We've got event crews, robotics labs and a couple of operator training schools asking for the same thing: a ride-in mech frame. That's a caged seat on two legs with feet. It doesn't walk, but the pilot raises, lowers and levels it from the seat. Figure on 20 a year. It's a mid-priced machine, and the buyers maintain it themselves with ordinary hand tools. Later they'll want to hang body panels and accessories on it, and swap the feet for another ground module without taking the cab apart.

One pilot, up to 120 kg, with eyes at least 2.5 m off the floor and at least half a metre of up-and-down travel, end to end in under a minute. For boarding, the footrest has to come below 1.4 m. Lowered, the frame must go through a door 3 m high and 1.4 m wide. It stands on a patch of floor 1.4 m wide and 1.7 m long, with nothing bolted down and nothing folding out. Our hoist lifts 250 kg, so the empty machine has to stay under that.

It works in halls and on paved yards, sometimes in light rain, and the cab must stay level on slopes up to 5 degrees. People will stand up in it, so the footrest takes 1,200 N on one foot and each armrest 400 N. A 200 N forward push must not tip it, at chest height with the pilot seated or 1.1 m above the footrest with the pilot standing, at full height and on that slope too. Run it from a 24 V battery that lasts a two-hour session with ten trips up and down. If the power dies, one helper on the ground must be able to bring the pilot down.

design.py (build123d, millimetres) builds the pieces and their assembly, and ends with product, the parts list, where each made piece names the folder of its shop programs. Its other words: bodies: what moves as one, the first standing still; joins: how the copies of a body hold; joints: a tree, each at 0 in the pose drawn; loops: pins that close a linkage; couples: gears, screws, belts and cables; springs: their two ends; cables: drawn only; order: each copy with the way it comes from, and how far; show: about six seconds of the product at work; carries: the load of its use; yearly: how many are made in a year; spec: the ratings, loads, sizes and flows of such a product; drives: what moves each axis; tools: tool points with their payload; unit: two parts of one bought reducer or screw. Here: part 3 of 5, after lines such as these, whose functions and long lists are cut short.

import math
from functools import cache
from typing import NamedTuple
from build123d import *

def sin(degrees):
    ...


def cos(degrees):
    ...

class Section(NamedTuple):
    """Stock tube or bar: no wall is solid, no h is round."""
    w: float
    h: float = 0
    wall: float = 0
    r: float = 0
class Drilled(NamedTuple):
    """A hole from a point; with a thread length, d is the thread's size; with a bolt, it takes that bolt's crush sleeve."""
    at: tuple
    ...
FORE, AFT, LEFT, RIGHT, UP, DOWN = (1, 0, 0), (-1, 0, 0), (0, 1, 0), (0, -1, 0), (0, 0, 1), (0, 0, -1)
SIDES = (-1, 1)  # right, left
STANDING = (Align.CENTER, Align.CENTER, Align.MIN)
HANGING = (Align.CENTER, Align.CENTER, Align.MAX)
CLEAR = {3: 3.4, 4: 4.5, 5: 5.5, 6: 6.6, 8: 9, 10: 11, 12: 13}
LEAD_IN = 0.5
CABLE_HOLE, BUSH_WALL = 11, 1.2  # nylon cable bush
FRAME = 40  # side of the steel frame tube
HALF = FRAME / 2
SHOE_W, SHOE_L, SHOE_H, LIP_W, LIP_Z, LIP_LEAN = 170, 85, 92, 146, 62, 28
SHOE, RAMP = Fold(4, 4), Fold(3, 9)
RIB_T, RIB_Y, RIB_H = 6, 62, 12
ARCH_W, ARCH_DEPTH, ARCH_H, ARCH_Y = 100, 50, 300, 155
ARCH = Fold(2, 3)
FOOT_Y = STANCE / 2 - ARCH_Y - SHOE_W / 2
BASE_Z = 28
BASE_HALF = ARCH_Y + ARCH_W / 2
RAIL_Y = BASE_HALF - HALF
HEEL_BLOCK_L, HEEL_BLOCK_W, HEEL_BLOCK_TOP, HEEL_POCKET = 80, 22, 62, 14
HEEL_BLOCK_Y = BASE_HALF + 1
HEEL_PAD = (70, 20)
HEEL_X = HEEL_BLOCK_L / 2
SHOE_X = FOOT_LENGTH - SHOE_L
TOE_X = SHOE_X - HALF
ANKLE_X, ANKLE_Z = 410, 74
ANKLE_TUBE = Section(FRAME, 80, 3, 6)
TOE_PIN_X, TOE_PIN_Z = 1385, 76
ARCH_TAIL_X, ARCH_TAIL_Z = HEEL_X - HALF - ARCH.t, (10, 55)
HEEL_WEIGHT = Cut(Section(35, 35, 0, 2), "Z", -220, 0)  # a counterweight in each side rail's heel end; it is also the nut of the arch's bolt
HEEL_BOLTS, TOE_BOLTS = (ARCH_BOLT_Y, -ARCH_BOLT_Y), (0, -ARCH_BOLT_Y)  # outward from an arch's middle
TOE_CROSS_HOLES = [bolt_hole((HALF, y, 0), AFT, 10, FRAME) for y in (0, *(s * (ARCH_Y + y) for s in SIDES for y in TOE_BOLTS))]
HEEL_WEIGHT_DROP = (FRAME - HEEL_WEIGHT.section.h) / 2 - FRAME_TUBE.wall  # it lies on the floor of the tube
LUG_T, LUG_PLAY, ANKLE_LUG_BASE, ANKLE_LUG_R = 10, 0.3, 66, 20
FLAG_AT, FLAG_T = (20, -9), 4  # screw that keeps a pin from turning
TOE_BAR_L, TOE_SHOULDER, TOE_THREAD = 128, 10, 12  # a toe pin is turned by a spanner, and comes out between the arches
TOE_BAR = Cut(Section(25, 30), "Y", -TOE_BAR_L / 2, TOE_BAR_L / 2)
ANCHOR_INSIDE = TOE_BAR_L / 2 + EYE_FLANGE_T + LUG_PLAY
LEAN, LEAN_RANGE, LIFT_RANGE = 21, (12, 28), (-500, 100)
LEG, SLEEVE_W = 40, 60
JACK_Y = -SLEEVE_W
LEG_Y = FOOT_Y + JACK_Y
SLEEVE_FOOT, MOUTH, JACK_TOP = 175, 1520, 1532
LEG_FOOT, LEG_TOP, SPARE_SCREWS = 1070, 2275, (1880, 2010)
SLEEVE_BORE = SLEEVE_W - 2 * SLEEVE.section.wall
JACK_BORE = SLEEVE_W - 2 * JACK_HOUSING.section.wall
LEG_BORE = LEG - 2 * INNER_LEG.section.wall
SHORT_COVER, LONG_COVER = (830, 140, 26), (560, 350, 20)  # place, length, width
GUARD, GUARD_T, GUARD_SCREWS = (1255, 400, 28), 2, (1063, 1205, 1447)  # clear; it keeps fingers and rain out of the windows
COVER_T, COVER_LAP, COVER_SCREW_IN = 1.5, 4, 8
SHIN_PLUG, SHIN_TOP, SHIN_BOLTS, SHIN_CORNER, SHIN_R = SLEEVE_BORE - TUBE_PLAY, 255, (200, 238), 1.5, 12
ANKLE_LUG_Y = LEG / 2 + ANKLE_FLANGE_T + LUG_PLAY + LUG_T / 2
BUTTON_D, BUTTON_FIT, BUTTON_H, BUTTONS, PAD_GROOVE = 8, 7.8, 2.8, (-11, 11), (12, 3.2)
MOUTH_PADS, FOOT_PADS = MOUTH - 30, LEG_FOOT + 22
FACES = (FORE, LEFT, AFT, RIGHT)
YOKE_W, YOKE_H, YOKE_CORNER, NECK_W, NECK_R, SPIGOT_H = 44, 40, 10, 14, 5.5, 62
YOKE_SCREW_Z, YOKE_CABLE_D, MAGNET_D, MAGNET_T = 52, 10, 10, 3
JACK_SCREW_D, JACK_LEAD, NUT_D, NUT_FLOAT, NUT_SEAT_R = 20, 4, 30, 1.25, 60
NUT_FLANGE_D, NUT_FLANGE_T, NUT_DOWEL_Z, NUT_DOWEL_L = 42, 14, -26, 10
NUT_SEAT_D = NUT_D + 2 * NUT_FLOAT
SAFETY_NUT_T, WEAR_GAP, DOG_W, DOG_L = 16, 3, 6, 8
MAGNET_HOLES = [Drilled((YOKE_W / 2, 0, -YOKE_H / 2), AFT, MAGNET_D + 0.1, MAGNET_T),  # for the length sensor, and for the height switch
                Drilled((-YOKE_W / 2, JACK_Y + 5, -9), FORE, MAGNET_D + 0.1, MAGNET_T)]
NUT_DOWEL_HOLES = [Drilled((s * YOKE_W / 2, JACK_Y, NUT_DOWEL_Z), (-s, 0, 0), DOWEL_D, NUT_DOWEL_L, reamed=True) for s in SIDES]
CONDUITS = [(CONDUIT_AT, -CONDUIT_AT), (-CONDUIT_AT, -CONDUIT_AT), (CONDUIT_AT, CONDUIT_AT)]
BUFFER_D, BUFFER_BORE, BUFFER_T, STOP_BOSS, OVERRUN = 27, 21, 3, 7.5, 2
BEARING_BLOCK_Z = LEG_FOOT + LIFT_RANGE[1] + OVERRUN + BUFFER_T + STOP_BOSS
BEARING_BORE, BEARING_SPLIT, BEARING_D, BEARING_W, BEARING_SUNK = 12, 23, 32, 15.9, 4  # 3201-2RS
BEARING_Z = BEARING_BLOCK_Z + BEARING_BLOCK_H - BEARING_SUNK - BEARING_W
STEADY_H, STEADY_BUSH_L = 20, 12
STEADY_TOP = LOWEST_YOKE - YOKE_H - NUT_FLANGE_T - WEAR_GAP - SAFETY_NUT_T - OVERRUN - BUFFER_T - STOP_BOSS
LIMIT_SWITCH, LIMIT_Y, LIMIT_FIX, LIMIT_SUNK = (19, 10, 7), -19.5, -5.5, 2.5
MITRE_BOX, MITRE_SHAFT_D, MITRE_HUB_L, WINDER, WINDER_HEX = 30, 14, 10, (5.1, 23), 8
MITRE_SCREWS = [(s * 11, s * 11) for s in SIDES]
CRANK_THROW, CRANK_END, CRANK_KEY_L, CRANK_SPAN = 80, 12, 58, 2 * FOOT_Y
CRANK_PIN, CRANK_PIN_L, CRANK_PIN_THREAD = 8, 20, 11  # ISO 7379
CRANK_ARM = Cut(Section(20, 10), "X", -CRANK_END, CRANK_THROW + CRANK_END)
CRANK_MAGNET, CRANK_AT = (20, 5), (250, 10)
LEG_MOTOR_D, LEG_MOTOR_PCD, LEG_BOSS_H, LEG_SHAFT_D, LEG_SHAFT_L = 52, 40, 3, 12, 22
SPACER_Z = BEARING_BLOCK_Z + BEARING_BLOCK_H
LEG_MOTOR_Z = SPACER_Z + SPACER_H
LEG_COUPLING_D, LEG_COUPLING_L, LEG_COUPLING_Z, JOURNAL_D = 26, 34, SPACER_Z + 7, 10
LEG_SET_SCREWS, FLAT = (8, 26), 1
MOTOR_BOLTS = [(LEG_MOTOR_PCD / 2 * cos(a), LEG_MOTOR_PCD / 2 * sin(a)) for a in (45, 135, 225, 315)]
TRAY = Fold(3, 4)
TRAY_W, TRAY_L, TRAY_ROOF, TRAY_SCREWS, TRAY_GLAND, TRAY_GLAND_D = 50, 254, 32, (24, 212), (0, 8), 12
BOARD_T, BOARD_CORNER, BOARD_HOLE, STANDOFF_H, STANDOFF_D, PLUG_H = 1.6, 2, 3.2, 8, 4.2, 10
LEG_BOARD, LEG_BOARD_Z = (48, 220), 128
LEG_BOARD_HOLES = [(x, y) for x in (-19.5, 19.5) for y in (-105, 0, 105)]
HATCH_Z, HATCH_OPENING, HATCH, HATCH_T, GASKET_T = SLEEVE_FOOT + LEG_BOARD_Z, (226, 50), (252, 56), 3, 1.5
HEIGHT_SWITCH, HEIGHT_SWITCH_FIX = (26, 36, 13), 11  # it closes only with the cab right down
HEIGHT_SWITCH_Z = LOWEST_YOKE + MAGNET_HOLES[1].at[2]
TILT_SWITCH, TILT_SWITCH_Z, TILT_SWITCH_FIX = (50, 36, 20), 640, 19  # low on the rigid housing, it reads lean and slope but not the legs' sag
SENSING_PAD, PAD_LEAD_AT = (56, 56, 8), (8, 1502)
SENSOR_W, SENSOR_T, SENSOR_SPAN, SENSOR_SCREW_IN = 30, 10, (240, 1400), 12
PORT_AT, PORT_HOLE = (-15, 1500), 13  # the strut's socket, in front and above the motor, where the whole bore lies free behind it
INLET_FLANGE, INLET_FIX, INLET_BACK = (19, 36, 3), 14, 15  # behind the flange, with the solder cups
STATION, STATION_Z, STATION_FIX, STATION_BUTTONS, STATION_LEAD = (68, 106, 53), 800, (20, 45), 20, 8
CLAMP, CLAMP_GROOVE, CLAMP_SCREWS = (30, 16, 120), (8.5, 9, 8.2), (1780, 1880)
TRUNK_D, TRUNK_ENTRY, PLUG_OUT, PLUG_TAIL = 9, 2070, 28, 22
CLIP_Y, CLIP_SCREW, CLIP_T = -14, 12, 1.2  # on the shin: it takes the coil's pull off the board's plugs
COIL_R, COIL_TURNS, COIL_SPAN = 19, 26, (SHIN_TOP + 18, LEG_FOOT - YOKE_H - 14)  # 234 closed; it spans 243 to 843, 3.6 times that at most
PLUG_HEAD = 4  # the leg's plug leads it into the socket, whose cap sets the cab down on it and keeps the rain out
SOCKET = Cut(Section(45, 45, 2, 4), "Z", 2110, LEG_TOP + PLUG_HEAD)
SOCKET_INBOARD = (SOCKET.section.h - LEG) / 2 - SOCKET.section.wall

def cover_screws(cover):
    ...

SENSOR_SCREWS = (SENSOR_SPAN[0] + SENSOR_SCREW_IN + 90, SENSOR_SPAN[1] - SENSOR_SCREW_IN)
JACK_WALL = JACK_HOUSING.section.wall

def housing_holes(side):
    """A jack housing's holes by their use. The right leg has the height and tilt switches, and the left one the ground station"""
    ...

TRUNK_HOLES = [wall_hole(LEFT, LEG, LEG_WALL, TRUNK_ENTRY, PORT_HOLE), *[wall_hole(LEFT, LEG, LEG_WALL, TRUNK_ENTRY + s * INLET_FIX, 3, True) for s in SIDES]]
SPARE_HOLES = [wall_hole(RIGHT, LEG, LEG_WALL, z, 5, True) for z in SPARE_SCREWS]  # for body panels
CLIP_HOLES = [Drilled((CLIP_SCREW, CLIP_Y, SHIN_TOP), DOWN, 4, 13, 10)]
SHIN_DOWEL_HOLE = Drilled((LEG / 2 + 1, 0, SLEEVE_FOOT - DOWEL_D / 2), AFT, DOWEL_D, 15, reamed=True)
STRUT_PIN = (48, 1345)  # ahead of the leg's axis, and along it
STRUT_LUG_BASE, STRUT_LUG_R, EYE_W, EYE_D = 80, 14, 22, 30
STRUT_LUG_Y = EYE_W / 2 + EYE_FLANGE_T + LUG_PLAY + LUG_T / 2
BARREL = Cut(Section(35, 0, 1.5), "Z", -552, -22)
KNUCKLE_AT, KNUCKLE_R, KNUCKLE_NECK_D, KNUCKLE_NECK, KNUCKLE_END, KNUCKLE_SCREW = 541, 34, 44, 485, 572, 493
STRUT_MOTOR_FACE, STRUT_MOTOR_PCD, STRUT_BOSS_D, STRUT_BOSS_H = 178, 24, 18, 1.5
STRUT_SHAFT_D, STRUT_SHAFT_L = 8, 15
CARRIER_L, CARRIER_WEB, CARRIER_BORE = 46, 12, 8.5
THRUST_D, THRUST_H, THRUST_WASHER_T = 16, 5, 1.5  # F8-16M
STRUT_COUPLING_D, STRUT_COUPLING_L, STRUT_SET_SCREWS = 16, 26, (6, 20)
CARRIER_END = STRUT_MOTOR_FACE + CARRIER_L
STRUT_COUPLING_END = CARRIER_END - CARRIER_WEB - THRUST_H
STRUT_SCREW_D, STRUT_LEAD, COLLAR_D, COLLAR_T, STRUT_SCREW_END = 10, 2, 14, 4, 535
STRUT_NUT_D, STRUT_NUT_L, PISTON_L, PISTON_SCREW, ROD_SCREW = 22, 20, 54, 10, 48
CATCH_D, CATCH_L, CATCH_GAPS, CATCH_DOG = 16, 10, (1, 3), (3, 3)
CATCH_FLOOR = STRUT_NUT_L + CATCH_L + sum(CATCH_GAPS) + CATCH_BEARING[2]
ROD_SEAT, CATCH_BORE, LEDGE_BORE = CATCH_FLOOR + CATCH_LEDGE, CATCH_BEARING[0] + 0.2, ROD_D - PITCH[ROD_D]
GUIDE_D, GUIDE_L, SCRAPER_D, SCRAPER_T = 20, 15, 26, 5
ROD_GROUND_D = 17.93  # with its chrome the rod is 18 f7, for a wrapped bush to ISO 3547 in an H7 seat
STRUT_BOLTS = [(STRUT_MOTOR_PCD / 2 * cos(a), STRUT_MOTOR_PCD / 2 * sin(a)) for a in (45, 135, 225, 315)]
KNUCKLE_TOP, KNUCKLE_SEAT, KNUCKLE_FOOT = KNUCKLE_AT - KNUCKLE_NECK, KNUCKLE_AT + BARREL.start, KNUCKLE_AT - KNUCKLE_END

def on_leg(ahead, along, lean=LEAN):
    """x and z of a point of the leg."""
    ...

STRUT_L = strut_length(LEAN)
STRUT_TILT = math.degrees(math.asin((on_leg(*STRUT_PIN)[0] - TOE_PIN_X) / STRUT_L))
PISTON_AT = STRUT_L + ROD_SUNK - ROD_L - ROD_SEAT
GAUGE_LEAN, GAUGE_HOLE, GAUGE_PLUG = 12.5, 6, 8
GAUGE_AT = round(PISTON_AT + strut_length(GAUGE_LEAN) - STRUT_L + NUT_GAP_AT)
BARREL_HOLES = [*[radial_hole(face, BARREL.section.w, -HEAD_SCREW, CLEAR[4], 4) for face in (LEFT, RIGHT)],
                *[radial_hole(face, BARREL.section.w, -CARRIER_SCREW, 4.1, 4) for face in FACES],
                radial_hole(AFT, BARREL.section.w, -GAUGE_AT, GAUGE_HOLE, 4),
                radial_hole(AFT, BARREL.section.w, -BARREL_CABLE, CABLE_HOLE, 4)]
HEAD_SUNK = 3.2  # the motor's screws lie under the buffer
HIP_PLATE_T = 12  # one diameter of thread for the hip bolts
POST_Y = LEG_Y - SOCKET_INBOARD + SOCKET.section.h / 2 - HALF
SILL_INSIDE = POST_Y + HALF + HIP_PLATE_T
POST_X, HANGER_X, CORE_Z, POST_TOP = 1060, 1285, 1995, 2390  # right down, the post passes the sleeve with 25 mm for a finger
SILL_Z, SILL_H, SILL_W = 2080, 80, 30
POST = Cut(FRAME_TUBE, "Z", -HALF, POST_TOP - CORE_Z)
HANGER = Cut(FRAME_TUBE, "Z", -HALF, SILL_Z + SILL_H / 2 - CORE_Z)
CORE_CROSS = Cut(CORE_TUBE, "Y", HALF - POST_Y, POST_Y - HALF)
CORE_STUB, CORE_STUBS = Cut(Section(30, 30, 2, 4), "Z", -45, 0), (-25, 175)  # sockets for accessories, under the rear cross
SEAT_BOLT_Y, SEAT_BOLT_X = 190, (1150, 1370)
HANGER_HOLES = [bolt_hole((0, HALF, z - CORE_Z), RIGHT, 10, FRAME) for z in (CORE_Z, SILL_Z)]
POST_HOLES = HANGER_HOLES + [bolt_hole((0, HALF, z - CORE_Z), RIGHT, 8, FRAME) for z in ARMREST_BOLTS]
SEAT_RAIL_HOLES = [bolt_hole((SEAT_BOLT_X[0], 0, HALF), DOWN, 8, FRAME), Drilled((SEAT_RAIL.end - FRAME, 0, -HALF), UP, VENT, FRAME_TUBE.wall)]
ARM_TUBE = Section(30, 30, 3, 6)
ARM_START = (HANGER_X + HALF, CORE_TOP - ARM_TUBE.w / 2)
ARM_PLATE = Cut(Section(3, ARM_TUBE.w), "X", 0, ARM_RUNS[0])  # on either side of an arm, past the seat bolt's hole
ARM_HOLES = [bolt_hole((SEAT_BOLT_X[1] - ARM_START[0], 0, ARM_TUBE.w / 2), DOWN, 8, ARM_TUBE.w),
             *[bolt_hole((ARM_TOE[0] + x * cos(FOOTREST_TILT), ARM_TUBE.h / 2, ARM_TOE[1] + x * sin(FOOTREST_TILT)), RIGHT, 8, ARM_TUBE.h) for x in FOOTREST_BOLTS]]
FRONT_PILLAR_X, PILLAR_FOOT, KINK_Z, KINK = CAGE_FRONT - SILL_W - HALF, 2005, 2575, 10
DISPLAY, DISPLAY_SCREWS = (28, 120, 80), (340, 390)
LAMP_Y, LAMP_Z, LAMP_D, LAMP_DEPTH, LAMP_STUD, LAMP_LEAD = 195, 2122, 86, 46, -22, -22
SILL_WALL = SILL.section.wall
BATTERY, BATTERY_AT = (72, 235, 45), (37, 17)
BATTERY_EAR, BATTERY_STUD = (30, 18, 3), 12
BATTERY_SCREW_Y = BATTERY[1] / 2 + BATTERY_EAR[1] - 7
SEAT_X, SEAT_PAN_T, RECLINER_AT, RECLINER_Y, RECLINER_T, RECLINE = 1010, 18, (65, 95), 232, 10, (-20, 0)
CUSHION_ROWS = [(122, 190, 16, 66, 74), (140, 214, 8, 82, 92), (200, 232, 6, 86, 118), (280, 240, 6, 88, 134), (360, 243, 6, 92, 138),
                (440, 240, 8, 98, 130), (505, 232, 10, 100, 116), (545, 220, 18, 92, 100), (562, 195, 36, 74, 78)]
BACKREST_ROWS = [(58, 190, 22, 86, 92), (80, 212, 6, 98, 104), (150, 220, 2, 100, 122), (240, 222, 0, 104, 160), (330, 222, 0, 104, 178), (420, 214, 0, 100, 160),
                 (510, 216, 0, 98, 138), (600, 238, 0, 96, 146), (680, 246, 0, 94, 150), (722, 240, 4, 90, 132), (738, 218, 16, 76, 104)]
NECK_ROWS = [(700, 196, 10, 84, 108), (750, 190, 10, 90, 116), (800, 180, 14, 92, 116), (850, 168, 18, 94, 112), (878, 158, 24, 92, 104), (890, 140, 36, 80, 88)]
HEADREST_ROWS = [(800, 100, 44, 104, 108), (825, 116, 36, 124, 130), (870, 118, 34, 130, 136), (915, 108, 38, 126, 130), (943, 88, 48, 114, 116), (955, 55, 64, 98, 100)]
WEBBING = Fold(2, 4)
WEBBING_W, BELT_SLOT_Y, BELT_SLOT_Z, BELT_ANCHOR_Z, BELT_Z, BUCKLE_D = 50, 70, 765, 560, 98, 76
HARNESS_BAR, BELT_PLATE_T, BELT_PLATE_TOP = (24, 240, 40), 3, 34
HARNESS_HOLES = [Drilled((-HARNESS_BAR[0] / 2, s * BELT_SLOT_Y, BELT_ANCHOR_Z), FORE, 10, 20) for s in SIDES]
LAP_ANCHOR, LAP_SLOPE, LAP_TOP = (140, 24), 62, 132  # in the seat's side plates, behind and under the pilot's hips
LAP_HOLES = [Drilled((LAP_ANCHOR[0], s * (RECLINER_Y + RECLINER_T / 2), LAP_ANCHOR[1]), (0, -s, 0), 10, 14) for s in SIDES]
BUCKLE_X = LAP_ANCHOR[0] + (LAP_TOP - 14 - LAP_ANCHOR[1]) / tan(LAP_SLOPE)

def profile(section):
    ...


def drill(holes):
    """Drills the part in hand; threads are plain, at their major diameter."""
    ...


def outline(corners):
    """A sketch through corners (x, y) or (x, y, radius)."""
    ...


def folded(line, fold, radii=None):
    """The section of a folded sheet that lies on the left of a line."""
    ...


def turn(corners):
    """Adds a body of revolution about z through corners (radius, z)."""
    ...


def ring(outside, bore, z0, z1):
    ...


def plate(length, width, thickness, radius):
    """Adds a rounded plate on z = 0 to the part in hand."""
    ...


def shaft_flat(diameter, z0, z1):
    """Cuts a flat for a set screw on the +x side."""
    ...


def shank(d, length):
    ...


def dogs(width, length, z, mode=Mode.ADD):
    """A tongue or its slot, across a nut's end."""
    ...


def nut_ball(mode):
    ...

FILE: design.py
def make_nut_seat():
    with BuildPart() as seat:
        add(ring(NUT_FLANGE_D, NUT_SEAT_D, -NUT_FLANGE_T, 0))
        nut_ball(Mode.SUBTRACT)
    return seat.part


def make_safety_nut():
    with BuildPart() as nut:
        add(ring(NUT_FLANGE_D, JACK_SCREW_D + 0.1, -SAFETY_NUT_T, 0))
        dogs(DOG_W + 0.2, DOG_L, 0, Mode.SUBTRACT)
    return nut.part


def make_strut_screw():
    """Tr10 x 2 with a thrust collar; z is measured from the strut's pin."""
    top, collar = -(STRUT_COUPLING_END - STRUT_COUPLING_L / 2 + 1), -(CARRIER_END + THRUST_H)
    journal, major = STRUT_SHAFT_D / 2 - 0.01, STRUT_SCREW_D / 2
    with BuildPart() as screw:
        turn([(0, -STRUT_SCREW_END), (major - 1, -STRUT_SCREW_END), (major, 1 - STRUT_SCREW_END), (major, collar - COLLAR_T), (COLLAR_D / 2, collar - COLLAR_T),
              (COLLAR_D / 2, collar), (journal, collar), (journal, top - LEAD_IN), (journal - LEAD_IN, top), (0, top)])
        shaft_flat(STRUT_SHAFT_D, top - 9, top - 3)
    return screw.part


def make_strut_nut():
    with BuildPart() as nut:
        dogs(*CATCH_DOG, -STRUT_NUT_L)
        Cylinder(CATCH_D / 2, 2 * STRUT_NUT_L, align=HANGING, mode=Mode.INTERSECT)
        Cylinder(STRUT_NUT_D / 2 - 0.02, STRUT_NUT_L, align=HANGING)
        Hole(STRUT_SCREW_D / 2 + 0.05)
        shaft_flat(STRUT_NUT_D, -PISTON_SCREW - 3, -PISTON_SCREW + 3)
    return nut.part


def make_strut_safety_nut():
    with BuildPart() as nut:
        add(ring(CATCH_D, STRUT_SCREW_D + 0.1, -CATCH_L, 0))
        dogs(CATCH_DOG[0] + 0.2, CATCH_DOG[1], 0, Mode.SUBTRACT)
    return nut.part


def flag_pin(d, lug_y, head):
    """z = 0 is the lug's outer face; the flag points along x."""
    reach = math.hypot(*FLAG_AT)
    with BuildPart() as pin:
        shank(d - 0.04, 2 * lug_y + LUG_T + 2)
        with BuildSketch():
            Circle(13)
            SlotCenterPoint((reach / 2, 0), (reach, 0), 14)
        extrude(amount=FLAG_T)
        Cylinder(9, head, align=STANDING)
        with Locations((reach, 0)):
            Hole(CLEAR[6] / 2)
    return pin.part


def switch_case(size, holes):
    with BuildPart() as case:
        plate(*size, 3)
        with Locations(*holes):
            Hole(CLEAR[4] / 2)
    return case.part


def make_length_sensor():
    with BuildPart() as sensor:
        extrude(Plane.XY.offset(SENSOR_SPAN[0]) * outline([(0, -SENSOR_W / 2), (SENSOR_T, -SENSOR_W / 2, 2), (SENSOR_T, SENSOR_W / 2, 2), (0, SENSOR_W / 2)]), SENSOR_SPAN[1] - SENSOR_SPAN[0])
        with BuildSketch(Plane.YZ):
            with Locations(*[(0, z) for z in SENSOR_SCREWS]):
                SlotOverall(10, CLEAR[4], rotation=90)
        extrude(amount=SENSOR_T, mode=Mode.SUBTRACT)
    return sensor.part


def make_limit_switch():
    with BuildPart() as switch:
        plate(*LIMIT_SWITCH, 1)
        with Locations((LIMIT_FIX, 0, LIMIT_SWITCH[2])):
            CounterBoreHole(CLEAR[3] / 2, 3.1, LIMIT_SUNK)
    return switch.part


def make_coiled_cable():
    length = COIL_SPAN[1] - COIL_SPAN[0]
    with BuildPart() as coil:
        with BuildLine() as path:
            Helix(length / COIL_TURNS, length, COIL_R)
        with BuildSketch(Plane(path.line @ 0, z_dir=path.line % 0)):
            Circle(TRUNK_D / 2)
        sweep(path=path.line, is_frenet=True)
    return coil.part


def panel_collar():
    """Adds the collar and neck of a 22 mm panel device; the panel's face lies on z = 0."""
    turn([(0, 11), (14.75, 11, 1.2), (14.75, 0), (11, 0), (11, -13), (0, -13)])


def mushroom():
    turn([(0, 11), (9, 11), (9, 20), (20, 20, 1.5), (20, 39, 9), (0, 39)])


def make_stop_button():
    with BuildPart() as button:
        panel_collar()
        mushroom()
    return button.part


def make_station_button():
    with BuildPart() as button:
        mushroom()
    return button.part


def make_contact_block():
    """Its ring nut lies on the panel's back, at z = 0."""
    with BuildPart() as block:
        Cylinder(14.5, 12, align=HANGING)
        with Locations((0, 0, -12)):
            Box(30, 36, 26, align=HANGING)
        Cylinder(11, 12, align=HANGING, mode=Mode.SUBTRACT)
    return block.part


def make_stop_station():
    """The stop button stands above, at +y, and the lowering button below it."""
    length, width, height = STATION
    with BuildPart() as station:
        plate(*STATION, 5)
        with Locations(*[(0, s * STATION_BUTTONS, height) for s in SIDES]):
            Cylinder(14.75, 11, align=STANDING)
        with Locations((0, 0, 3)):
            Box(length - 6, width - 6, height - 6, align=STANDING, mode=Mode.SUBTRACT)
        with Locations(*[(s * STATION_FIX[0], s * STATION_FIX[1], height) for s in SIDES]):
            CounterBoreHole(CLEAR[4] / 2, 4.5, height - 3)
        drill([Drilled((0, -width / 2, STATION_LEAD + 3), LEFT, STATION_LEAD, 3)])
    return station.part


def make_lowering_button():
    with BuildPart() as button:
        turn([(0, 11), (11, 11), (11, 14, 1), (0, 14)])
    return button.part


def make_sensing_pad():
    with BuildPart() as pad:
        plate(*SENSING_PAD, 4)
        fillet(pad.faces().sort_by(Axis.Z)[-1].edges(), 2)
    return pad.part


def make_joystick():
    with BuildPart() as stick:
        panel_collar()
        turn([(0, 11), (13, 11), (5, 26), (5, 44), (12, 50, 4), (15, 95, 30), (13, 120, 9), (0, 120)])
    return stick.part


def make_isolator():
    with BuildPart() as switch:
        panel_collar()
        with Locations((0, 0, 11)):
            Box(34, 12, 18, align=STANDING)
        fillet(switch.faces().sort_by(Axis.Z)[-1].edges(), 3)
    return switch.part


def make_display():
    """Its side lies on y = 0, against the stay; the screen faces the pilot."""
    with BuildPart() as display:
        Box(*DISPLAY, align=(Align.CENTER, Align.MAX, Align.CENTER))
        fillet(display.edges().filter_by(Axis.X), 6)
        with Locations((-DISPLAY[0] / 2, -DISPLAY[1] / 2, 0)):
            Box(2, 96, 56, mode=Mode.SUBTRACT)
        drill([Drilled((0, 0, s * (DISPLAY_SCREWS[1] - DISPLAY_SCREWS[0]) / 2), RIGHT, 5, 12) for s in SIDES])
    return display.part


def make_lamp():
    """Its back lies on z = 0, against the front beam; y points up."""
    with BuildPart() as lamp:
        turn([(0, 0), (34, 0, 2), (LAMP_D / 2, 24, 20), (LAMP_D / 2, LAMP_DEPTH, 4), (30, LAMP_DEPTH), (30, LAMP_DEPTH - 8), (0, LAMP_DEPTH - 8)])
        with Locations((0, LAMP_STUD, 0)):
            Cylinder(4, SILL_W + 12, align=HANGING)
        with Locations((LAMP_LEAD, LAMP_STUD + 6, 0)):  # the lead's grommet lines the beam's hole, and keeps the lamp from turning
            Cylinder(CABLE_HOLE / 2 - 0.3, SILL_WALL + 1, align=HANGING)
            Cylinder(2.2, SILL_WALL + 1, align=HANGING, mode=Mode.SUBTRACT)
    return lamp.part


def make_lamp_lens():
    with BuildPart() as lens:
        turn([(0, LAMP_DEPTH - 8), (30, LAMP_DEPTH - 8), (30, LAMP_DEPTH - 3), (14, LAMP_DEPTH + 2, 30), (0, LAMP_DEPTH + 2)])
    return lens.part


def make_battery():
    with BuildPart() as battery:
        Box(*BATTERY, align=STANDING)
        fillet(battery.edges().filter_by(Axis.Y), 3)
        plate(BATTERY_EAR[0], BATTERY[1] + 2 * BATTERY_EAR[1], BATTERY_EAR[2], 4)
        with GridLocations(0, 2 * BATTERY_SCREW_Y, 1, 2):
            Hole(CLEAR[4] / 2)
    return battery.part


def make_inlet():
    """A flanged socket: it is soldered to its cable first, and then screwed on without turning."""
    with BuildPart() as inlet:
        turn([(0, -INLET_BACK), (PORT_HOLE / 2 - 0.2, -INLET_BACK), (PORT_HOLE / 2 - 0.2, 0), (7, 0), (7, 12), (0, 12)])
        extrude(profile(Section(*INLET_FLANGE[:2], 0, 4)), INLET_FLANGE[2])
        with Locations(*[(0, s * INLET_FIX) for s in SIDES]):
            Hole(CLEAR[3] / 2)
    return inlet.part


def make_angled_plug():
    """Angled, with its cable leaving toward -y."""
    with BuildPart() as plug:
        turn([(7, 3), (10.5, 3), (10.5, 16), (9, 16), (9, 38, 3), (0, 38), (0, 12), (7, 12)])
        with Locations(Plane((0, 0, PLUG_OUT), z_dir=RIGHT)):
            Cylinder(7, PLUG_TAIL, align=STANDING)
    return plug.part


def upholstery(rows, point):
    """Adds a padded body with a bolster on each side; point(place, across, out) puts a point of a row in space."""
    sections = []
    for place, half, back, face, bolster in rows:
        side = [(0.5 * half, back), (0.86 * half, back + 0.1 * (bolster - back)), (half, (back + bolster) / 2), (0.96 * half, bolster - 0.12 * (bolster - back)),
                (0.85 * half, bolster), (0.68 * half, face + 0.45 * (bolster - face)), (0.45 * half, face)]
        loop = [(0, back), *side, (0, face), *[(-y, out) for y, out in side[::-1]]]
        sections.append(Face(Wire([Edge.make_spline([point(place, y, out) for y, out in loop], periodic=True, parameters=list(range(len(loop) + 1)))])))
    loft(sections)


def make_seat_cushion():
    """The origin lies on the core frame, under the back of the backrest."""
    pan = (SEAT_BOLT_X[0] - 30 - SEAT_X, SEAT_BOLT_X[1] + 30 - SEAT_X)
    with BuildPart() as cushion:
        upholstery(CUSHION_ROWS, lambda x, y, z: (x, y, z))
        with Locations(((pan[0] + pan[1]) / 2, 0, 0)):
            Box(pan[1] - pan[0], 2 * RECLINER_Y, SEAT_PAN_T, align=STANDING)
        for s in SIDES:  # the recliner's side plates
            with BuildSketch(Plane.XZ.offset(s * RECLINER_Y)):
                with Locations(RECLINER_AT):
                    Circle(42)
                Polygon((RECLINER_AT[0] - 30, RECLINER_AT[1] - 28), (pan[0], 2), (pan[0] + 70, 2), (RECLINER_AT[0] + 34, RECLINER_AT[1] + 22), align=None)
            extrude(amount=RECLINER_T / 2, both=True)
        with Locations((RECLINER_AT[0], 0, RECLINER_AT[1])):
            Cylinder(10, 2 * RECLINER_Y, rotation=(90, 0, 0))
        drill([Drilled((x - SEAT_X, s * SEAT_BOLT_Y, 0), UP, 8, 17) for s in SIDES for x in SEAT_BOLT_X] + LAP_HOLES)
    return cushion.part


def make_backrest():
    with BuildPart() as back:
        for rows in (BACKREST_ROWS, NECK_ROWS, HEADREST_ROWS):
            upholstery(rows, lambda z, y, x: (x, y, z))
        with Locations((RECLINER_AT[0], 0, RECLINER_AT[1])):
            Cylinder(32, 2 * RECLINER_Y - 10.4, rotation=(90, 0, 0))
            Cylinder(10.05, 2 * RECLINER_Y, rotation=(90, 0, 0), mode=Mode.SUBTRACT)
        with BuildSketch(Plane.YZ.offset(-10)):
            with Locations(*[(s * BELT_SLOT_Y, BELT_SLOT_Z) for s in SIDES]):
                RectangleRounded(WEBBING_W + 14, 26, 6)
        extrude(amount=150, mode=Mode.SUBTRACT)
        with Locations((0, 0, BELT_ANCHOR_Z)):
            Box(*HARNESS_BAR)
        drill(HARNESS_HOLES)
    return back.part


def make_belt_plate():
    """A harness anchor: the bolt goes through the origin, and the webbing is wrapped at its top."""
    with BuildPart() as anchor:
        extrude(outline([(-15, -15, 8), (15, -15, 8), (WEBBING_W / 2 + 2, 12), (WEBBING_W / 2 + 2, BELT_PLATE_TOP, 4), (-WEBBING_W / 2 - 2, BELT_PLATE_TOP, 4), (-WEBBING_W / 2 - 2, 12)]), BELT_PLATE_T)
        Hole(CLEAR[10] / 2)
    return anchor.part


def make_shoulder_strap():
    sill, back = BELT_SLOT_Z - 13, -HARNESS_BAR[0] / 2 - BELT_PLATE_T
    with BuildPart() as strap:
        extrude(Plane.XZ * folded([(back, BELT_ANCHOR_Z + 14), (back, BELT_ANCHOR_Z + 60), (-2, sill), (106, sill), (110, 290)], WEBBING), WEBBING_W / 2, both=True)
        with BuildSketch(Plane.YZ.offset(109.5)):  # the tongue that goes into the buckle
            add(outline([(-28, 300, 4), (-28, 282), (-10, 266), (-10, 240, 6), (10, 240, 6), (10, 266), (28, 282), (28, 300, 4)]))
            with Locations((0, 250)):
                Circle(4, mode=Mode.SUBTRACT)
        extrude(amount=BELT_PLATE_T)
    return strap.part


def make_buckle():
    with BuildPart() as buckle:
        turn([(0, 0), (BUCKLE_D / 2, 0), (BUCKLE_D / 2, 14, 3), (BUCKLE_D / 3, 14), (BUCKLE_D / 3, 22, 3), (0, 22)])
    return buckle.part


def make_lap_belt():
    """Both lap straps and the crotch strap; the origin is the seat's."""
    x, wall, half = BUCKLE_X, RECLINER_Y + RECLINER_T / 2 + BELT_PLATE_T + WEBBING.t, WEBBING_W / 2
    line = [(wall, LAP_TOP - 14), (wall, LAP_TOP), (195, LAP_TOP), (118, BELT_Z)]
    root = [(LAP_ANCHOR[0] + 14 * cos(LAP_SLOPE) + s * half * sin(LAP_SLOPE), LAP_ANCHOR[1] + 14 * sin(LAP_SLOPE) - s * half * cos(LAP_SLOPE)) for s in SIDES]
    with BuildPart() as belt:
        extrude(Plane.YZ.offset(x) * folded(line + [(-y, z) for y, z in line[::-1]], WEBBING), WEBBING_W / 2, both=True)
        for s in SIDES:
            extrude(Plane.XZ.offset(s * (wall - WEBBING.t / 2)) * outline([*root, (x + half, line[0][1]), (x - half, line[0][1])]), WEBBING.t / 2, both=True)
        extrude(Plane.XZ * folded([(x, BELT_Z - WEBBING.t), (x + 80, BELT_Z - WEBBING.t), (x + 150, BELT_Z + 2)], WEBBING), WEBBING_W / 2, both=True)
    return belt.part


# ================================================================ putting it together
PLACES, BODIES, JOINS, CABLES, SPRINGS = {}, {"feet": []}, [], [], []
HAND = {-1: "right", 1: "left"}
HERE = Location()
LOCKED = " with nylon patch"


def at(point, z=UP, up=UP):
    """A place with its z axis along a direction, and its y axis upward where it can be."""
    x = Vector(up).cross(Vector(z))
    return Location(Plane(point, x_dir=x if x.length else FORE, z_dir=z))


def over(hole, proud=0):
    """The place of a screw that goes into a hole."""
    return at(Vector(hole.at) - Vector(hole.way) * proud, -Vector(hole.way))


def spot(place, *point):
    return [round(v, 2) for v in (place * Pos(*point or (0, 0, 0))).position]


def heading(place, way=UP):
    return [round(v, 5) + 0.0 for v in (place * Pos(way)).position - place.position]

class Bench:
    """A sub-assembly, which takes its copies in the order in which they are fitted."""

    def __init__(self, name, frame, body):
        self.name, self.frame, self.body, self.steps = name, frame, body, []

    def copy(self, piece, place, body=None, **joins):
        PLACES.setdefault(piece, []).append(self.frame * place)
        name = f"{piece}-{len(PLACES[piece])}"
        BODIES.setdefault(body or self.body, []).append(name)
        for how, others in joins.items():
            JOINS.extend([name, other, how] for other in ([others] if isinstance(others, str) else others))
        return name

    def put(self, names, way=UP, travel=0, **words):
        moves = {"from": heading(self.frame, way), "travel": travel} if travel else {}
        self.steps.append({"put": names, **moves, **words})

    def fit(self, piece, place=HERE, way=None, travel=0, **words):
        """One copy, brought along a way, or along its own z axis."""
        name = self.copy(piece, place, **words)
        self.put([name], way or heading(place), travel)
        return name

    def fit_all(self, piece, places, travel, **words):
        """Copies that come along their own z axes, in one step for each direction."""
        names = [self.copy(piece, place, **words) for place in places]
        for way in dict.fromkeys(tuple(heading(place)) for place in places):
            self.put([name for name, place in zip(names, places) if tuple(heading(place)) == way], way, travel)
        return names

    def sleeves(self, kind, holes, place, **joins):
        """The crush sleeves of a tube; welded ones are dressed flush with its faces."""
        for bolt in sorted({hole.bolt for hole in holes} - {0}):
            self.fit_all(f"{kind} sleeve M{bolt}", [place * over(hole) for hole in holes if hole.bolt == bolt], FRAME + 5, **joins)

    def fit_tube(self, piece, holes, place, way=None, travel=0, kind="Frame", **words):
        tube = self.fit(piece, place, way, travel, **words)
        self.sleeves(kind, holes, place, weld=tube)
        return tube

    def screws(self, kind, d, length, places, travel=0, **words):
        """Set screws and short screws stretch too little to stay tight, and have a locking patch."""
        locked = kind == "Set screw" or d > 3 and length <= max(16, 2.5 * d)
        return self.fit_all(f"{kind} M{d}x{length}" + LOCKED * locked, places, travel or length + 4, **words)

    def nuts(self, d, places):
        return self.fit_all(f"Lock nut M{d}", places, 22)

    def bolts(self, d, length, grip, places):
        """Button screws through a grip, with lock nuts."""
        self.fit_all(f"Button screw M{d}x{length}", places, length + 4)
        self.nuts(d, [place * at((0, 0, -grip), DOWN) for place in places])

    def take(self, other, way=UP, travel=0, **words):
        """Fits a sub-assembly that was built aside."""
        self.steps.append({"group": other.name, "steps": other.steps})
        self.put(["@" + other.name], way, travel, **words)


def cable(d, *stretches, finish="black rubber"):
    """A cable along corners, each bent to three diameters; a stretch is (body, frame, corner, ...)."""
    corners = [(body, (frame * Pos(point)).position) for body, frame, *points in stretches for point in points]
    through = []
    for k, ((body, start), (next_body, end)) in enumerate(zip(corners, corners[1:])):
        way, bend = (end - start).normalized(), min(3 * d, 0.45 * (end - start).length)
        through.append([body, spot(Pos(start + way * bend * (k > 0))), heading(HERE, way)])
        through.append([next_body, spot(Pos(end - way * bend * (k < len(corners) - 2))), heading(HERE, way)])
    CABLES.append({"d": d, "finish": finish, "through": through})


def leg_frame(side):
    return Pos(ANKLE_X, side * LEG_Y, ANKLE_Z) * Rot(0, LEAN, 0)


def module_frame(side):
    return leg_frame(side) * Rot(0, 0, 180 * (side > 0))


def jack_frame(side):
    return module_frame(side) * Pos(0, JACK_Y, 0)


def rear_frame(side):
    """On the jack's axis, with y toward the machine's rear."""
    return jack_frame(side) * Rot(0, 0, -90 * side)


def strut_frame(side):
    x, z = on_leg(*STRUT_PIN)
    return Pos(x, side * FOOT_Y, z) * Rot(0, STRUT_TILT, 0)


def across(side):
    return (0, side, 0)


# ---------------------------------------------------------------- foot
def foot_base(side):
    """MIG welded in a jig; the lugs and the anchor are reamed in line afterwards."""
    base = Bench(f"{HAND[side]} foot base", Pos(0, side * FOOT_Y, 0), "feet")
    cross = base.fit("Ankle cross", Pos(ANKLE_X, 0, BASE_Z))
    rails = [base.fit("Side rail", Pos(HEEL_X + HALF, k * RAIL_Y, BASE_Z), across(k), 50, weld=cross) for k in SIDES]
    centre = base.fit("Centre rail", Pos(ANKLE_X + ANKLE_TUBE.h / 2, 0, BASE_Z), UP, 50, weld=cross)
    for rail, k in zip(rails, SIDES):
        base.fit("Heel weight", at((HEEL_X + HALF, k * RAIL_Y, BASE_Z - HEEL_WEIGHT_DROP), AFT), travel=10 - HEEL_WEIGHT.start, weld=rail)
    base.fit("Tube nut", at((TOE_X - HALF, 0, BASE_Z), FORE), travel=20, weld=centre)
    base.fit("Heel cross", Pos(HEEL_X, 0, BASE_Z), AFT, 20, weld=rails)
    toe = base.fit_tube("Toe cross", TOE_CROSS_HOLES, Pos(TOE_X, 0, BASE_Z), FORE, 20, weld=[*rails, centre])
    anchor = base.fit("Strut anchor", Pos(TOE_PIN_X, 0, TOE_PIN_Z), UP, 20, weld=centre)
    for k in SIDES:
        base.fit("Anchor rib", Pos(TOE_PIN_X, 0, BASE_Z) * Rot(0, 0, 180 * (k < 0)), DOWN, 20, weld=[centre, anchor])
        base.fit("Ankle lug", at((ANKLE_X, side * JACK_Y + k * ANKLE_LUG_Y, ANKLE_Z), across(side)), UP, 20, weld=cross)
    base.screws("Hex bolt", 10, 60, [at((SHOE_X, 0, BASE_Z), FORE)])
    base.fit_all("Frame plug", [at((TOE_X, k * BASE_HALF, BASE_Z), across(k)) for k in SIDES], 20, press=toe)
    for k in SIDES:
        base.fit("Eye bush", at((TOE_PIN_X, k * ANCHOR_INSIDE, TOE_PIN_Z), across(-k)), travel=10, press=anchor)
        block = Bench(f"{HAND[side]} foot's {HAND[k]} heel", base.frame, "feet")
        heel_block = block.fit("Heel block", at((HEEL_X, k * HEEL_BLOCK_Y, BASE_Z), across(k)))
        block.fit("Heel pad", Pos(HEEL_X, k * (HEEL_BLOCK_Y + HEEL_PAD[1] / 2), 0), DOWN, 10, glue=heel_block)
        base.take(block, across(k), 35)
    base.screws("Hex bolt", 10, 25, [at((HEEL_X, k * (HEEL_BLOCK_Y + HEEL_BLOCK_W), BASE_Z), across(k)) for k in SIDES])
    return base


def stow_crank(arch, top):
    under, (x, y), arm = ARCH_H - ARCH.t - CRANK_MAGNET[1], CRANK_AT, CRANK_ARM.section
    tool = Bench("twin crank", arch.frame * Pos(x, y, under - arm.w / 2) * Rot(-90, 0, 0), "feet")
    tool.fit("Crank bar", Pos(0, 0, (arm.h + CRANK_PIN_L) / 2))
    for k, (end, way) in enumerate(((0, 1), (CRANK_SPAN, -1))):
        magnet = arch.fit("Crank magnet", Pos(x + end + way * CRANK_THROW / 2, y, under), DOWN, 10, glue=top)
        crank = Bench(f"crank {k + 1}", tool.frame * Pos(end, 0, 0) * Rot(0, 0, 180 * k), "feet")
        web = crank.fit("Crank arm", magnet=magnet)
        crank.fit("Crank key", at((CRANK_THROW, 0, arm.h / 2), DOWN), travel=arm.h + 5, weld=web)
        tool.take(crank, DOWN, 20)
        tool.fit("Crank pin", Pos(end, 0, arm.h / 2), travel=CRANK_PIN_L + CRANK_PIN_THREAD + 5)
    arch.take(tool, DOWN, ARCH_DEPTH + 10)


def fit_arch(robot, side, k):
    frame = Pos(0, side * FOOT_Y + k * ARCH_Y, 0)
    arch = Bench(f"{HAND[side]} foot's {HAND[k]} arch", frame, "feet")  # the long seams are stitched, 30 in 150, so that it does not bow
    top = arch.fit("Arch top")
    sides = [arch.fit("Arch side", at((0, s * (ARCH_W - ARCH.t) / 2, 0), RIGHT), across(s), 20, weld=top) for s in SIDES]
    shoe = arch.fit("Toe shoe", Pos(SHOE_X, 0, 0), FORE, 20, weld=[top, *sides])
    arch.fit_all("Weld nut", [at((SHOE_X + SHOE.t, k * y, BASE_Z), FORE) for y in TOE_BOLTS], 90, weld=shoe)
    cheeks = [arch.fit("Shoe cheek", at((SHOE_X, s * (SHOE_W - RAMP.t) / 2, 0), RIGHT), across(s), 20, weld=shoe) for s in SIDES]
    ramp = arch.fit("Toe ramp", Pos(SHOE_X, 0, 0), FORE, 90, weld=cheeks)
    for s in SIDES:
        arch.fit("Shoe rib", at((SHOE_X, s * RIB_Y, 0), RIGHT), FORE, 90, weld=ramp)
    arch.fit("Toe pad", Pos(SHOE_X + SHOE.t + SHOE_L / 2, 0, 0), DOWN, 10, glue=shoe)
    if side > 0 > k:
        stow_crank(arch, top)
    robot.take(arch, UP, 320)
    robot.screws("Cap screw", 10, 55, [frame * at((TOE_X - HALF, k * y, BASE_Z), AFT) for y in TOE_BOLTS], body="feet")
    heel = [frame * at((ARCH_TAIL_X, k * y, BASE_Z), AFT) for y in HEEL_BOLTS]
    robot.screws("Button screw", 10, 60, heel, body="feet")
    robot.fit("Lock nut M10", heel[1] * at((0, 0, -ARCH.t - FRAME), DOWN), travel=22, body="feet")


# ---------------------------------------------------------------- leg
def inner_leg(side):
    """The trunk cable goes in first: its tail is drawn up through yoke and leg and out of the open top, and the clamp is slid down along it."""
    yoke = Bench(f"{HAND[side]} yoke", module_frame(side) * Pos(0, 0, LEG_FOOT), "cab")
    block = yoke.fit("Yoke")
    yoke.fit_all("Magnet", [over(hole, -MAGNET_T) for hole in MAGNET_HOLES[:2 if side < 0 else 1]], 8, glue=block)
    nut = Pos(0, JACK_Y, -YOKE_H)  # the matched nuts come on a mandrel, which the screw pushes out
    yoke.put([yoke.copy("Jack nut", nut), yoke.copy("Nut seat", nut), yoke.copy("Safety nut", nut * Pos(0, 0, -NUT_FLANGE_T - WEAR_GAP))], DOWN, 50)
    yoke.fit_all("Nut dowel", [over(hole, -NUT_DOWEL_L) for hole in NUT_DOWEL_HOLES], 14, press=block)

    leg = Bench(f"{HAND[side]} inner leg", module_frame(side), "cab")
    tube = leg.fit("Inner leg")
    leg.take(yoke, DOWN, SPIGOT_H + 10)
    leg.screws("Button screw", 5, 12, [at((0, LEG / 2, LEG_FOOT + YOKE_SCREW_Z), LEFT)])
    coil = leg.fit("Coiled cable", Pos(0, 0, COIL_SPAN[0]), DOWN, LEG_TOP - COIL_SPAN[1], body=f"leg {HAND[side]}")
    SPRINGS.append({"copy": coil, "from": [f"leg {HAND[side]}", spot(leg.frame, 0, 0, COIL_SPAN[0])], "to": ["cab", spot(leg.frame, 0, 0, COIL_SPAN[1])]})
    leg.fit("Cable clamp", Pos(0, LEG_BORE / 2, sum(CLAMP_SCREWS) / 2), UP, LEG_TOP - CLAMP_SCREWS[0] + 20)
    leg.screws("Button screw", 5, 16, [at((0, LEG / 2, z), LEFT) for z in CLAMP_SCREWS])
    leg.screws("Button screw", 5, 6, [over(hole) for hole in SPARE_HOLES])
    leg.fit_all("Wear pad", [at(Vector(face) * LEG / 2 + (0, 0, FOOT_PADS), face) for face in FACES], 8)
    return leg, tube


def fit_limit(bench, place, block):
    """The limit switch and the buffer at one end of the stroke."""
    bench.fit("Limit switch", Pos(0, LIMIT_Y, 0) * place, travel=10)
    bench.screws("Button screw", 3, 12, [Pos(0, LIMIT_Y, 0) * place * Pos(LIMIT_FIX, 0, LIMIT_SWITCH[2] - LIMIT_SUNK)])
    bench.fit("Buffer", place * Pos(0, 0, STOP_BOSS), travel=10, glue=block)


def jack_drive(side):
    turning = f"jack screw {HAND[side]}"
    drive = Bench(f"{HAND[side]} jack drive", jack_frame(side), f"leg {HAND[side]}")
    block = drive.fit("Bearing block", Pos(0, 0, BEARING_BLOCK_Z))
    bearing = Pos(0, 0, BEARING_Z)
    drive.put([drive.copy("Bearing outer ring", bearing), drive.copy("Bearing inner ring", bearing, turning)], UP, 30)
    fit_limit(drive, at((0, 0, BEARING_BLOCK_Z), DOWN), block)
    drive.fit("Jack screw", bearing, DOWN, 100, body=turning)
    drive.fit("Bearing nut", bearing * Pos(0, 0, BEARING_W), UP, 35, body=turning)
    coupling = Pos(0, 0, LEG_COUPLING_Z)
    drive.fit("Jack coupling", coupling, UP, 25, body=turning)
    drive.screws("Set screw", 6, 8, [coupling * at((JOURNAL_D / 2 - FLAT + 8, 0, LEG_SET_SCREWS[0]), FORE)], body=turning)
    drive.fit("Motor spacer", Pos(0, 0, SPACER_Z), UP, 55)
    motor = Pos(0, 0, LEG_MOTOR_Z)
    drive.put([drive.copy("Jack motor", motor * Rot(0, 0, 180 * (side > 0))), drive.copy("Jack motor shaft", motor, turning)], UP, 30)
    drive.screws("Cap screw", 5, 100, [at((x, y, BEARING_BLOCK_Z), DOWN) for x, y in MOTOR_BOLTS])
    drive.screws("Set screw", 6, 8, [coupling * at((LEG_SHAFT_D / 2 - FLAT + 8, 0, LEG_SET_SCREWS[1]), FORE)], 25, body=turning)
    for x, y in CONDUITS:  # with their leads in them
        drive.fit("Conduit", Pos(x, y, 0) * Rot(0, 0, 180 * (x > 0)), (x, y, 0), 15, glue=block)
    return drive


def steady(side):
    bench = Bench(f"{HAND[side]} steady", jack_frame(side) * Pos(0, 0, STEADY_TOP), f"leg {HAND[side]}")
    block = bench.fit("Steady block")
    bench.fit("Steady bush", travel=20, press=block)
    fit_limit(bench, HERE, block)
    box = Pos(0, 0, -STEADY_H)
    facing = box * Rot(0, 0, -90 * side)
    bench.put([bench.copy("Mitre gearbox", facing), bench.copy("Mitre hub", box, f"jack screw {HAND[side]}"),
               bench.copy("Winding shaft", facing * at((0, WINDER[1], -MITRE_BOX / 2), LEFT), f"winder {HAND[side]}")], DOWN, 10)
    bench.screws("Cap screw", 4, 40, [box * at((x, y, -MITRE_BOX), DOWN) for x, y in MITRE_SCREWS])
    return bench


LEG_BOARD_PLACE = at((0, STANDOFF_H - JACK_BORE / 2, SLEEVE_FOOT + LEG_BOARD_Z), LEFT)


def board_tray(side):
    bench = Bench(f"{HAND[side]} board tray", rear_frame(side), f"leg {HAND[side]}")
    tray = bench.fit("Board tray", Pos(0, 0, SLEEVE_FOOT))
    bench.fit_all("Clinch nut", [at((0, TRAY.t - JACK_BORE / 2, SLEEVE_FOOT + z), LEFT) for z in TRAY_SCREWS], 8, press=tray)
    posts = [LEG_BOARD_PLACE * Pos(x, y, 0) for x, y in LEG_BOARD_HOLES]
    bench.put([bench.copy("Standoff", post * Pos(0, 0, -STANDOFF_H), press=tray) for post in posts], RIGHT, 15)
    bench.fit("Sensor gland", at((*TRAY_GLAND, SLEEVE_FOOT), DOWN), travel=12)
    bench.fit("Sensor gland nut", Pos(*TRAY_GLAND, SLEEVE_FOOT + TRAY.t), travel=12)
    bench.fit("Leg board", LEG_BOARD_PLACE, travel=60)
    bench.screws("Button screw", 3, 6, [post * Pos(0, 0, BOARD_T) for post in posts])
    return bench


def shin(side):
    bench = Bench(f"{HAND[side]} shin", module_frame(side), f"leg {HAND[side]}")
    bar = bench.fit("Shin")
    bench.fit_all("Ankle bush", [at((0, k * LEG / 2, 0), across(k)) for k in SIDES], 20, press=bar)
    bench.fit("Shin dowel", over(SHIN_DOWEL_HOLE, -12), travel=15, press=bar)
    bench.fit("Cable clip", Pos(0, CLIP_Y, SHIN_TOP), travel=15)  # round the coil's lower tail, which hangs out of the sleeve
    bench.screws("Button screw", 4, 10, [over(hole, 2 * CLIP_T) for hole in CLIP_HOLES])
    return bench


def strut_lug(side, y):
    """A place on the strut pin's axis, from the jack's; z points outboard."""
    return at((-side * STRUT_PIN[0], y, STRUT_PIN[1]), RIGHT, (-side, 0, 0))


def leg_module(side):
    leg = Bench(f"{HAND[side]} leg", module_frame(side), f"leg {HAND[side]}")
    jack, front, rear = Pos(0, JACK_Y, 0), (-side, 0, 0), (side, 0, 0)
    holes = {use: [jack * over(hole) for hole in found] for use, found in housing_holes(side).items()}
    sleeve = leg.fit("Sleeve")
    housing = leg.fit("Jack housing" if side < 0 else "Left jack housing", jack, RIGHT, 20, weld=sleeve)  # TIG, in stitches
    for k in SIDES:
        leg.fit("Strut lug", jack * strut_lug(side, k * STRUT_LUG_Y), front, 20, weld=housing)
    for face in FACES:
        place = at(Vector(face) * SLEEVE_BORE / 2 + (0, 0, MOUTH_PADS), -Vector(face))
        leg.put([leg.copy("Wear pad", place)], path=[heading(leg.frame * place, (0, 0, BUTTON_H + 3)), heading(leg.frame, (0, 0, 60))])
    inner, tube = inner_leg(side)
    leg.take(inner, DOWN, LEG_TOP - SLEEVE_FOOT + 20)
    leg.fit("Mouth wiper", Pos(0, 0, MOUTH), UP, LEG_TOP - MOUTH + 10, glue=sleeve)
    leg.fit("Trunk inlet", over(TRUNK_HOLES[0]), travel=INLET_BACK + 10, body="cab")  # from the open top the tail is led out of its hole, and soldered on
    leg.screws("Button screw", 3, 6, [over(hole, INLET_FLANGE[2]) for hole in TRUNK_HOLES[1:]], body="cab")
    leg.fit("Leg plug", Pos(0, 0, LEG_TOP), travel=15, body="cab", press=tube)
    leg.take(jack_drive(side), UP, JACK_TOP - STEADY_TOP + 60)
    leg.screws("Button screw", 10, 16, holes["bearing"])
    leg.take(steady(side), DOWN, STEADY_TOP - SLEEVE_FOOT + 20)
    leg.screws("Button screw", 5, 12, holes["steady"])
    leg.take(board_tray(side), DOWN, TRAY_L + 10)
    leg.screws("Button screw", 4, 8, holes["tray"])
    leg.take(shin(side), DOWN, SHIN_TOP - SLEEVE_FOOT + 25)
    leg.screws("Button screw", 10, 25, [at((0, SLEEVE_W / 2, z), LEFT) for z in SHIN_BOLTS])
    for piece, cover in (("Short cover", SHORT_COVER), ("Long cover", LONG_COVER)):
        leg.fit(piece, at((0, SLEEVE_W / 2, cover[0]), LEFT, FORE), travel=10)
        leg.screws("Button screw", 4, 6, [at((0, SLEEVE_W / 2 + COVER_T, z), LEFT) for z in cover_screws(cover)])
    leg.fit("Window guard", Location(Plane((0, SLEEVE_W / 2, GUARD[0]), x_dir=UP, z_dir=LEFT)), travel=10)
    leg.screws("Button screw", 4, 6, [at((0, SLEEVE_W / 2 + GUARD_T, z), LEFT) for z in GUARD_SCREWS])
    leg.fit("Housing bush", holes["lead"][0], travel=8, press=housing)
    leg.fit_all("Hole plug", holes["plugged"], 8, snap=housing)
    leg.fit("Brake knob", holes["brake"][0], travel=20)
    leg.fit("Strut inlet", holes["socket"][0], travel=INLET_BACK + 10)
    leg.screws("Button screw", 3, 6, [place * Pos(0, 0, INLET_FLANGE[2]) for place in holes["socket"][1:]])
    leg.fit("Length sensor", Pos(SLEEVE_W / 2, 0, 0), FORE, 10)
    leg.screws("Button screw", 4, 16, [at((SLEEVE_W / 2 + SENSOR_T, 0, z), FORE) for z in SENSOR_SCREWS])
    leg.fit("Sensor gland", holes["pad"][0], travel=12)
    nut = holes["pad"][0] * at((0, 0, -JACK_WALL), DOWN)
    leg.put([leg.copy("Sensor gland nut", nut)], path=[heading(leg.frame * nut, (0, 0, 10)), heading(leg.frame, (0, 0, 60))])
    plug = leg.fit("Jack plug", jack * Pos(0, 0, JACK_TOP), travel=20, press=housing)
    leg.fit("Sensing pad", jack * Pos(0, 0, JACK_TOP + PLUG_HEAD), travel=10, glue=plug)
    if side > 0:  # from the ground, a helper stops the machine, or holds a button to bring the cab level and down on both jacks
        station = jack * at((SLEEVE_W / 2, 0, STATION_Z), rear)
        leg.put([leg.copy("Stop station", station), leg.copy("Station button", station * Pos(0, STATION_BUTTONS, STATION[2])),
                 leg.copy("Lowering button", station * Pos(0, -STATION_BUTTONS, STATION[2]))], rear, 10)
        leg.screws("Button screw", 4, 6, [place * Pos(0, 0, 3) for place in holes["station"]], STATION[2] + 10)
    else:
        leg.fit("Height switch", jack * at((-SLEEVE_W / 2, 0, HEIGHT_SWITCH_Z), rear), travel=10)
        leg.screws("Button screw", 4, 16, [place * Pos(0, 0, HEIGHT_SWITCH[2]) for place in holes["height"]])
        leg.fit("Tilt switch", jack * at((-SLEEVE_W / 2, 0, TILT_SWITCH_Z), rear, LEFT), travel=10)
        leg.screws("Button screw", 4, 25, [place * Pos(0, 0, TILT_SWITCH[2]) for place in holes["tilt"]])
    hatch = jack * at((side * SLEEVE_W / 2, 0, HATCH_Z), rear, LEFT)  # it goes on once every lead is plugged in
    leg.fit("Hatch gasket", hatch, travel=10)
    leg.fit("Hatch", hatch * Pos(0, 0, GASKET_T), travel=10)
    leg.screws("Button screw", 4, 8, [place * Pos(0, 0, GASKET_T + HATCH_T) for place in holes["hatch"]])
    return leg


def fit_flag_pin(robot, piece, lug, body):
    robot.fit(piece, lug * Rot(0, 0, math.degrees(math.atan2(FLAG_AT[1], FLAG_AT[0]))), travel=80, body=body)
    robot.screws("Cap screw", 6, 12, [lug * Pos(*FLAG_AT, FLAG_T)], body=body)


def fit_leg(robot, side):
    robot.take(leg_module(side), heading(leg_frame(side)), 80)
    fit_flag_pin(robot, "Ankle pin", at((ANKLE_X, side * (LEG_Y + ANKLE_LUG_Y + LUG_T / 2), ANKLE_Z), across(side)), "feet")


# ---------------------------------------------------------------- strut
def strut(side):
    case, turning, sliding = (f"{body} {HAND[side]}" for body in ("barrel", "strut screw", "rod"))
    drive = Bench(f"{HAND[side]} strut drive", strut_frame(side), case)
    motor, coupling = Pos(0, 0, -STRUT_MOTOR_FACE), Pos(0, 0, -STRUT_COUPLING_END)
    carrier = drive.fit("Thrust carrier", motor)
    for place in (at((0, 0, -CARRIER_END), DOWN), at((0, 0, CARRIER_WEB - CARRIER_END), UP)):
        drive.put([drive.copy("Thrust race", place), drive.copy("Thrust washer", place, turning)], heading(place), CARRIER_L)
    drive.fit("Strut screw", HERE, DOWN, 45, body=turning)
    drive.fit("Strut coupling", coupling, UP, 35, body=turning)
    drive.put([drive.copy("Strut motor", motor), drive.copy("Strut motor shaft", motor, turning)], UP, 25)
    drive.screws("Cap screw", 3, 50, [at((x, y, HEAD_SUNK - CARRIER_END), DOWN) for x, y in STRUT_BOLTS])
    drive.fit("Top buffer", at((0, 0, -CARRIER_END), DOWN), travel=STRUT_SCREW_END - CARRIER_END + 10, glue=carrier)
    drive.screws("Set screw", 4, 4, [coupling * at((STRUT_SHAFT_D / 2 - FLAT + 4, 0, z), FORE) for z in STRUT_SET_SCREWS], 18, body=turning)

    rod = Bench(f"{HAND[side]} rod", strut_frame(side) * Pos(0, 0, -PISTON_AT), sliding)
    rod.fit("Piston")
    rod.fit("Catch bearing", Pos(0, 0, -CATCH_FLOOR), UP, CATCH_FLOOR + 5)
    rod.put([rod.copy("Strut nut", HERE), rod.copy("Strut safety nut", Pos(0, 0, -STRUT_NUT_L - CATCH_GAPS[0]))], UP, ROD_SEAT + 5)
    rod.screws("Set screw", 4, 4, [at((STRUT_NUT_D / 2 - FLAT + 4, 0, -PISTON_SCREW), FORE)], 10)
    rod.fit("Strut rod", Pos(0, 0, -ROD_SEAT), DOWN, 22)
    rod.screws("Set screw", 4, 6, [at((ROD_GROUND_D / 2 + 6, 0, -ROD_SCREW), FORE)], 12)  # the nut's torque would unscrew the rod
    drive.take(rod, DOWN, STRUT_SCREW_END - PISTON_AT + 10)

    gland = Bench(f"{HAND[side]} gland", strut_frame(side), case)
    knuckle = gland.fit("Knuckle", Pos(0, 0, -KNUCKLE_AT))
    gland.fit("Guide bush", at((0, 0, SCRAPER_T - KNUCKLE_END), DOWN), travel=30, press=knuckle)
    gland.fit("Scraper", at((0, 0, -KNUCKLE_END), DOWN), travel=10, press=knuckle)
    gland.fit("End buffer", Pos(0, 0, BARREL.start), travel=KNUCKLE_TOP + 15, glue=knuckle)

    whole = Bench(f"{HAND[side]} strut", strut_frame(side), case)
    barrel = whole.fit("Strut barrel")
    whole.take(drive, DOWN, -BARREL.start)
    whole.screws("Button screw", 4, 8, [over(hole) for hole in BARREL_HOLES[2:6]])
    head = whole.fit("Strut head", travel=20)
    whole.screws("Button screw", 4, 8, [over(hole) for hole in BARREL_HOLES[:2]])
    whole.fit("Cable bush", over(BARREL_HOLES[-1]), travel=8, press=barrel)
    whole.fit_all("Eye bush", [at((0, k * EYE_W / 2, 0), across(k)) for k in SIDES], 10, press=head)
    whole.take(gland, DOWN, round(STRUT_L) - KNUCKLE_NECK + 30)
    whole.screws("Set screw", 6, 6, [at((k * (BARREL.section.w / 2 + 6), 0, -KNUCKLE_SCREW), (k, 0, 0)) for k in SIDES])  # only nipped up, to lock the thread
    whole.screws("Set screw", GAUGE_PLUG, 8, [at((-BARREL.section.w / 2 - 8, 0, -GAUGE_AT), AFT)])
    whole.fit("Jam nut", Pos(0, 0, TOE_BAR.section.w / 2 - STRUT_L), DOWN, 40, body=sliding)
    whole.fit("Toe bar", Pos(0, 0, -STRUT_L), DOWN, 30, body=sliding)
    return whole


def fit_strut(robot, side):
    frame = strut_frame(side)
    robot.take(strut(side), heading(frame, FORE), 80)
    fit_flag_pin(robot, "Load pin", jack_frame(side) * strut_lug(side, -STRUT_LUG_Y - LUG_T / 2), f"leg {HAND[side]}")
    robot.fit("Strut plug", jack_frame(side) * over(housing_holes(side)["socket"][0]), travel=12, body=f"leg {HAND[side]}")
    robot.fit_all("Toe pin", [frame * at((0, k * (TOE_BAR_L / 2 + TOE_SHOULDER), -STRUT_L), across(k)) for k in SIDES], 30, body=f"rod {HAND[side]}")


# ---------------------------------------------------------------- cab
def core_frame():
    core = Bench("core frame", Pos(0, 0, CORE_Z), "cab")
    rear = core.fit("Core cross", Pos(POST_X, 0, 0))
    rails = [core.fit_tube("Seat rail", SEAT_RAIL_HOLES, Pos(0, s * SEAT_BOLT_Y, 0), UP, 50, weld=rear) for s in SIDES]
    front = core.fit("Core cross", Pos(HANGER_X, 0, 0), UP, 50, weld=rails)
    for y in CORE_STUBS:
        core.fit("Core stub", Pos(POST_X, y, -HALF), DOWN, 20, weld=rear)
    for s in SIDES:
        root = Pos(ARM_START[0], s * SEAT_BOLT_Y, ARM_START[1] - CORE_Z)
        arm = core.fit_tube("Footrest arm", ARM_HOLES, root, FORE, 20, "Arm", weld=front)
        for k in SIDES:
            core.fit("Arm plate", root * Pos(0, k * (ARM_TUBE.w + ARM_PLATE.section.w) / 2, 0), across(k), 20, weld=[arm, front])
        for cross, x in ((rear, POST_X), (front, HANGER_X)):
            core.fit("Core nut", at((x, s * CORE_CROSS.end, 0), across(s)), travel=20, weld=cross)
    return core


def connector(side):
    """Joins core frame, sill and leg on one side."""
    bench = Bench(f"{HAND[side]} connector", HERE, "cab")
    web = bench.fit("Hip plate", at((POST_X, side * (SILL_INSIDE - HIP_PLATE_T / 2), SILL_Z), RIGHT))
    place = module_frame(side) * Pos(0, SOCKET_INBOARD, 0)
    socket = bench.fit("Hip socket", place, across(-side), 20, weld=web)
    bench.fit("Hip cap", place * Pos(0, 0, SOCKET.end), travel=10, weld=socket)
    for piece, x, cut, holes in (("Post", POST_X, POST, POST_HOLES), ("Hanger", HANGER_X, HANGER, HANGER_HOLES)):
        tube = bench.fit_tube(piece, holes, Pos(x, side * POST_Y, CORE_Z) * Rot(0, 0, 180 * (side > 0)), across(-side), 20, weld=web)
        bench.fit("Frame plug", Pos(x, side * POST_Y, CORE_Z + cut.end), travel=20, press=tube)
    return bench

def upper_pillar_frame(y):
    return Pos(FRONT_PILLAR_X, y, KINK_Z) * Rot(0, -KINK, 0)
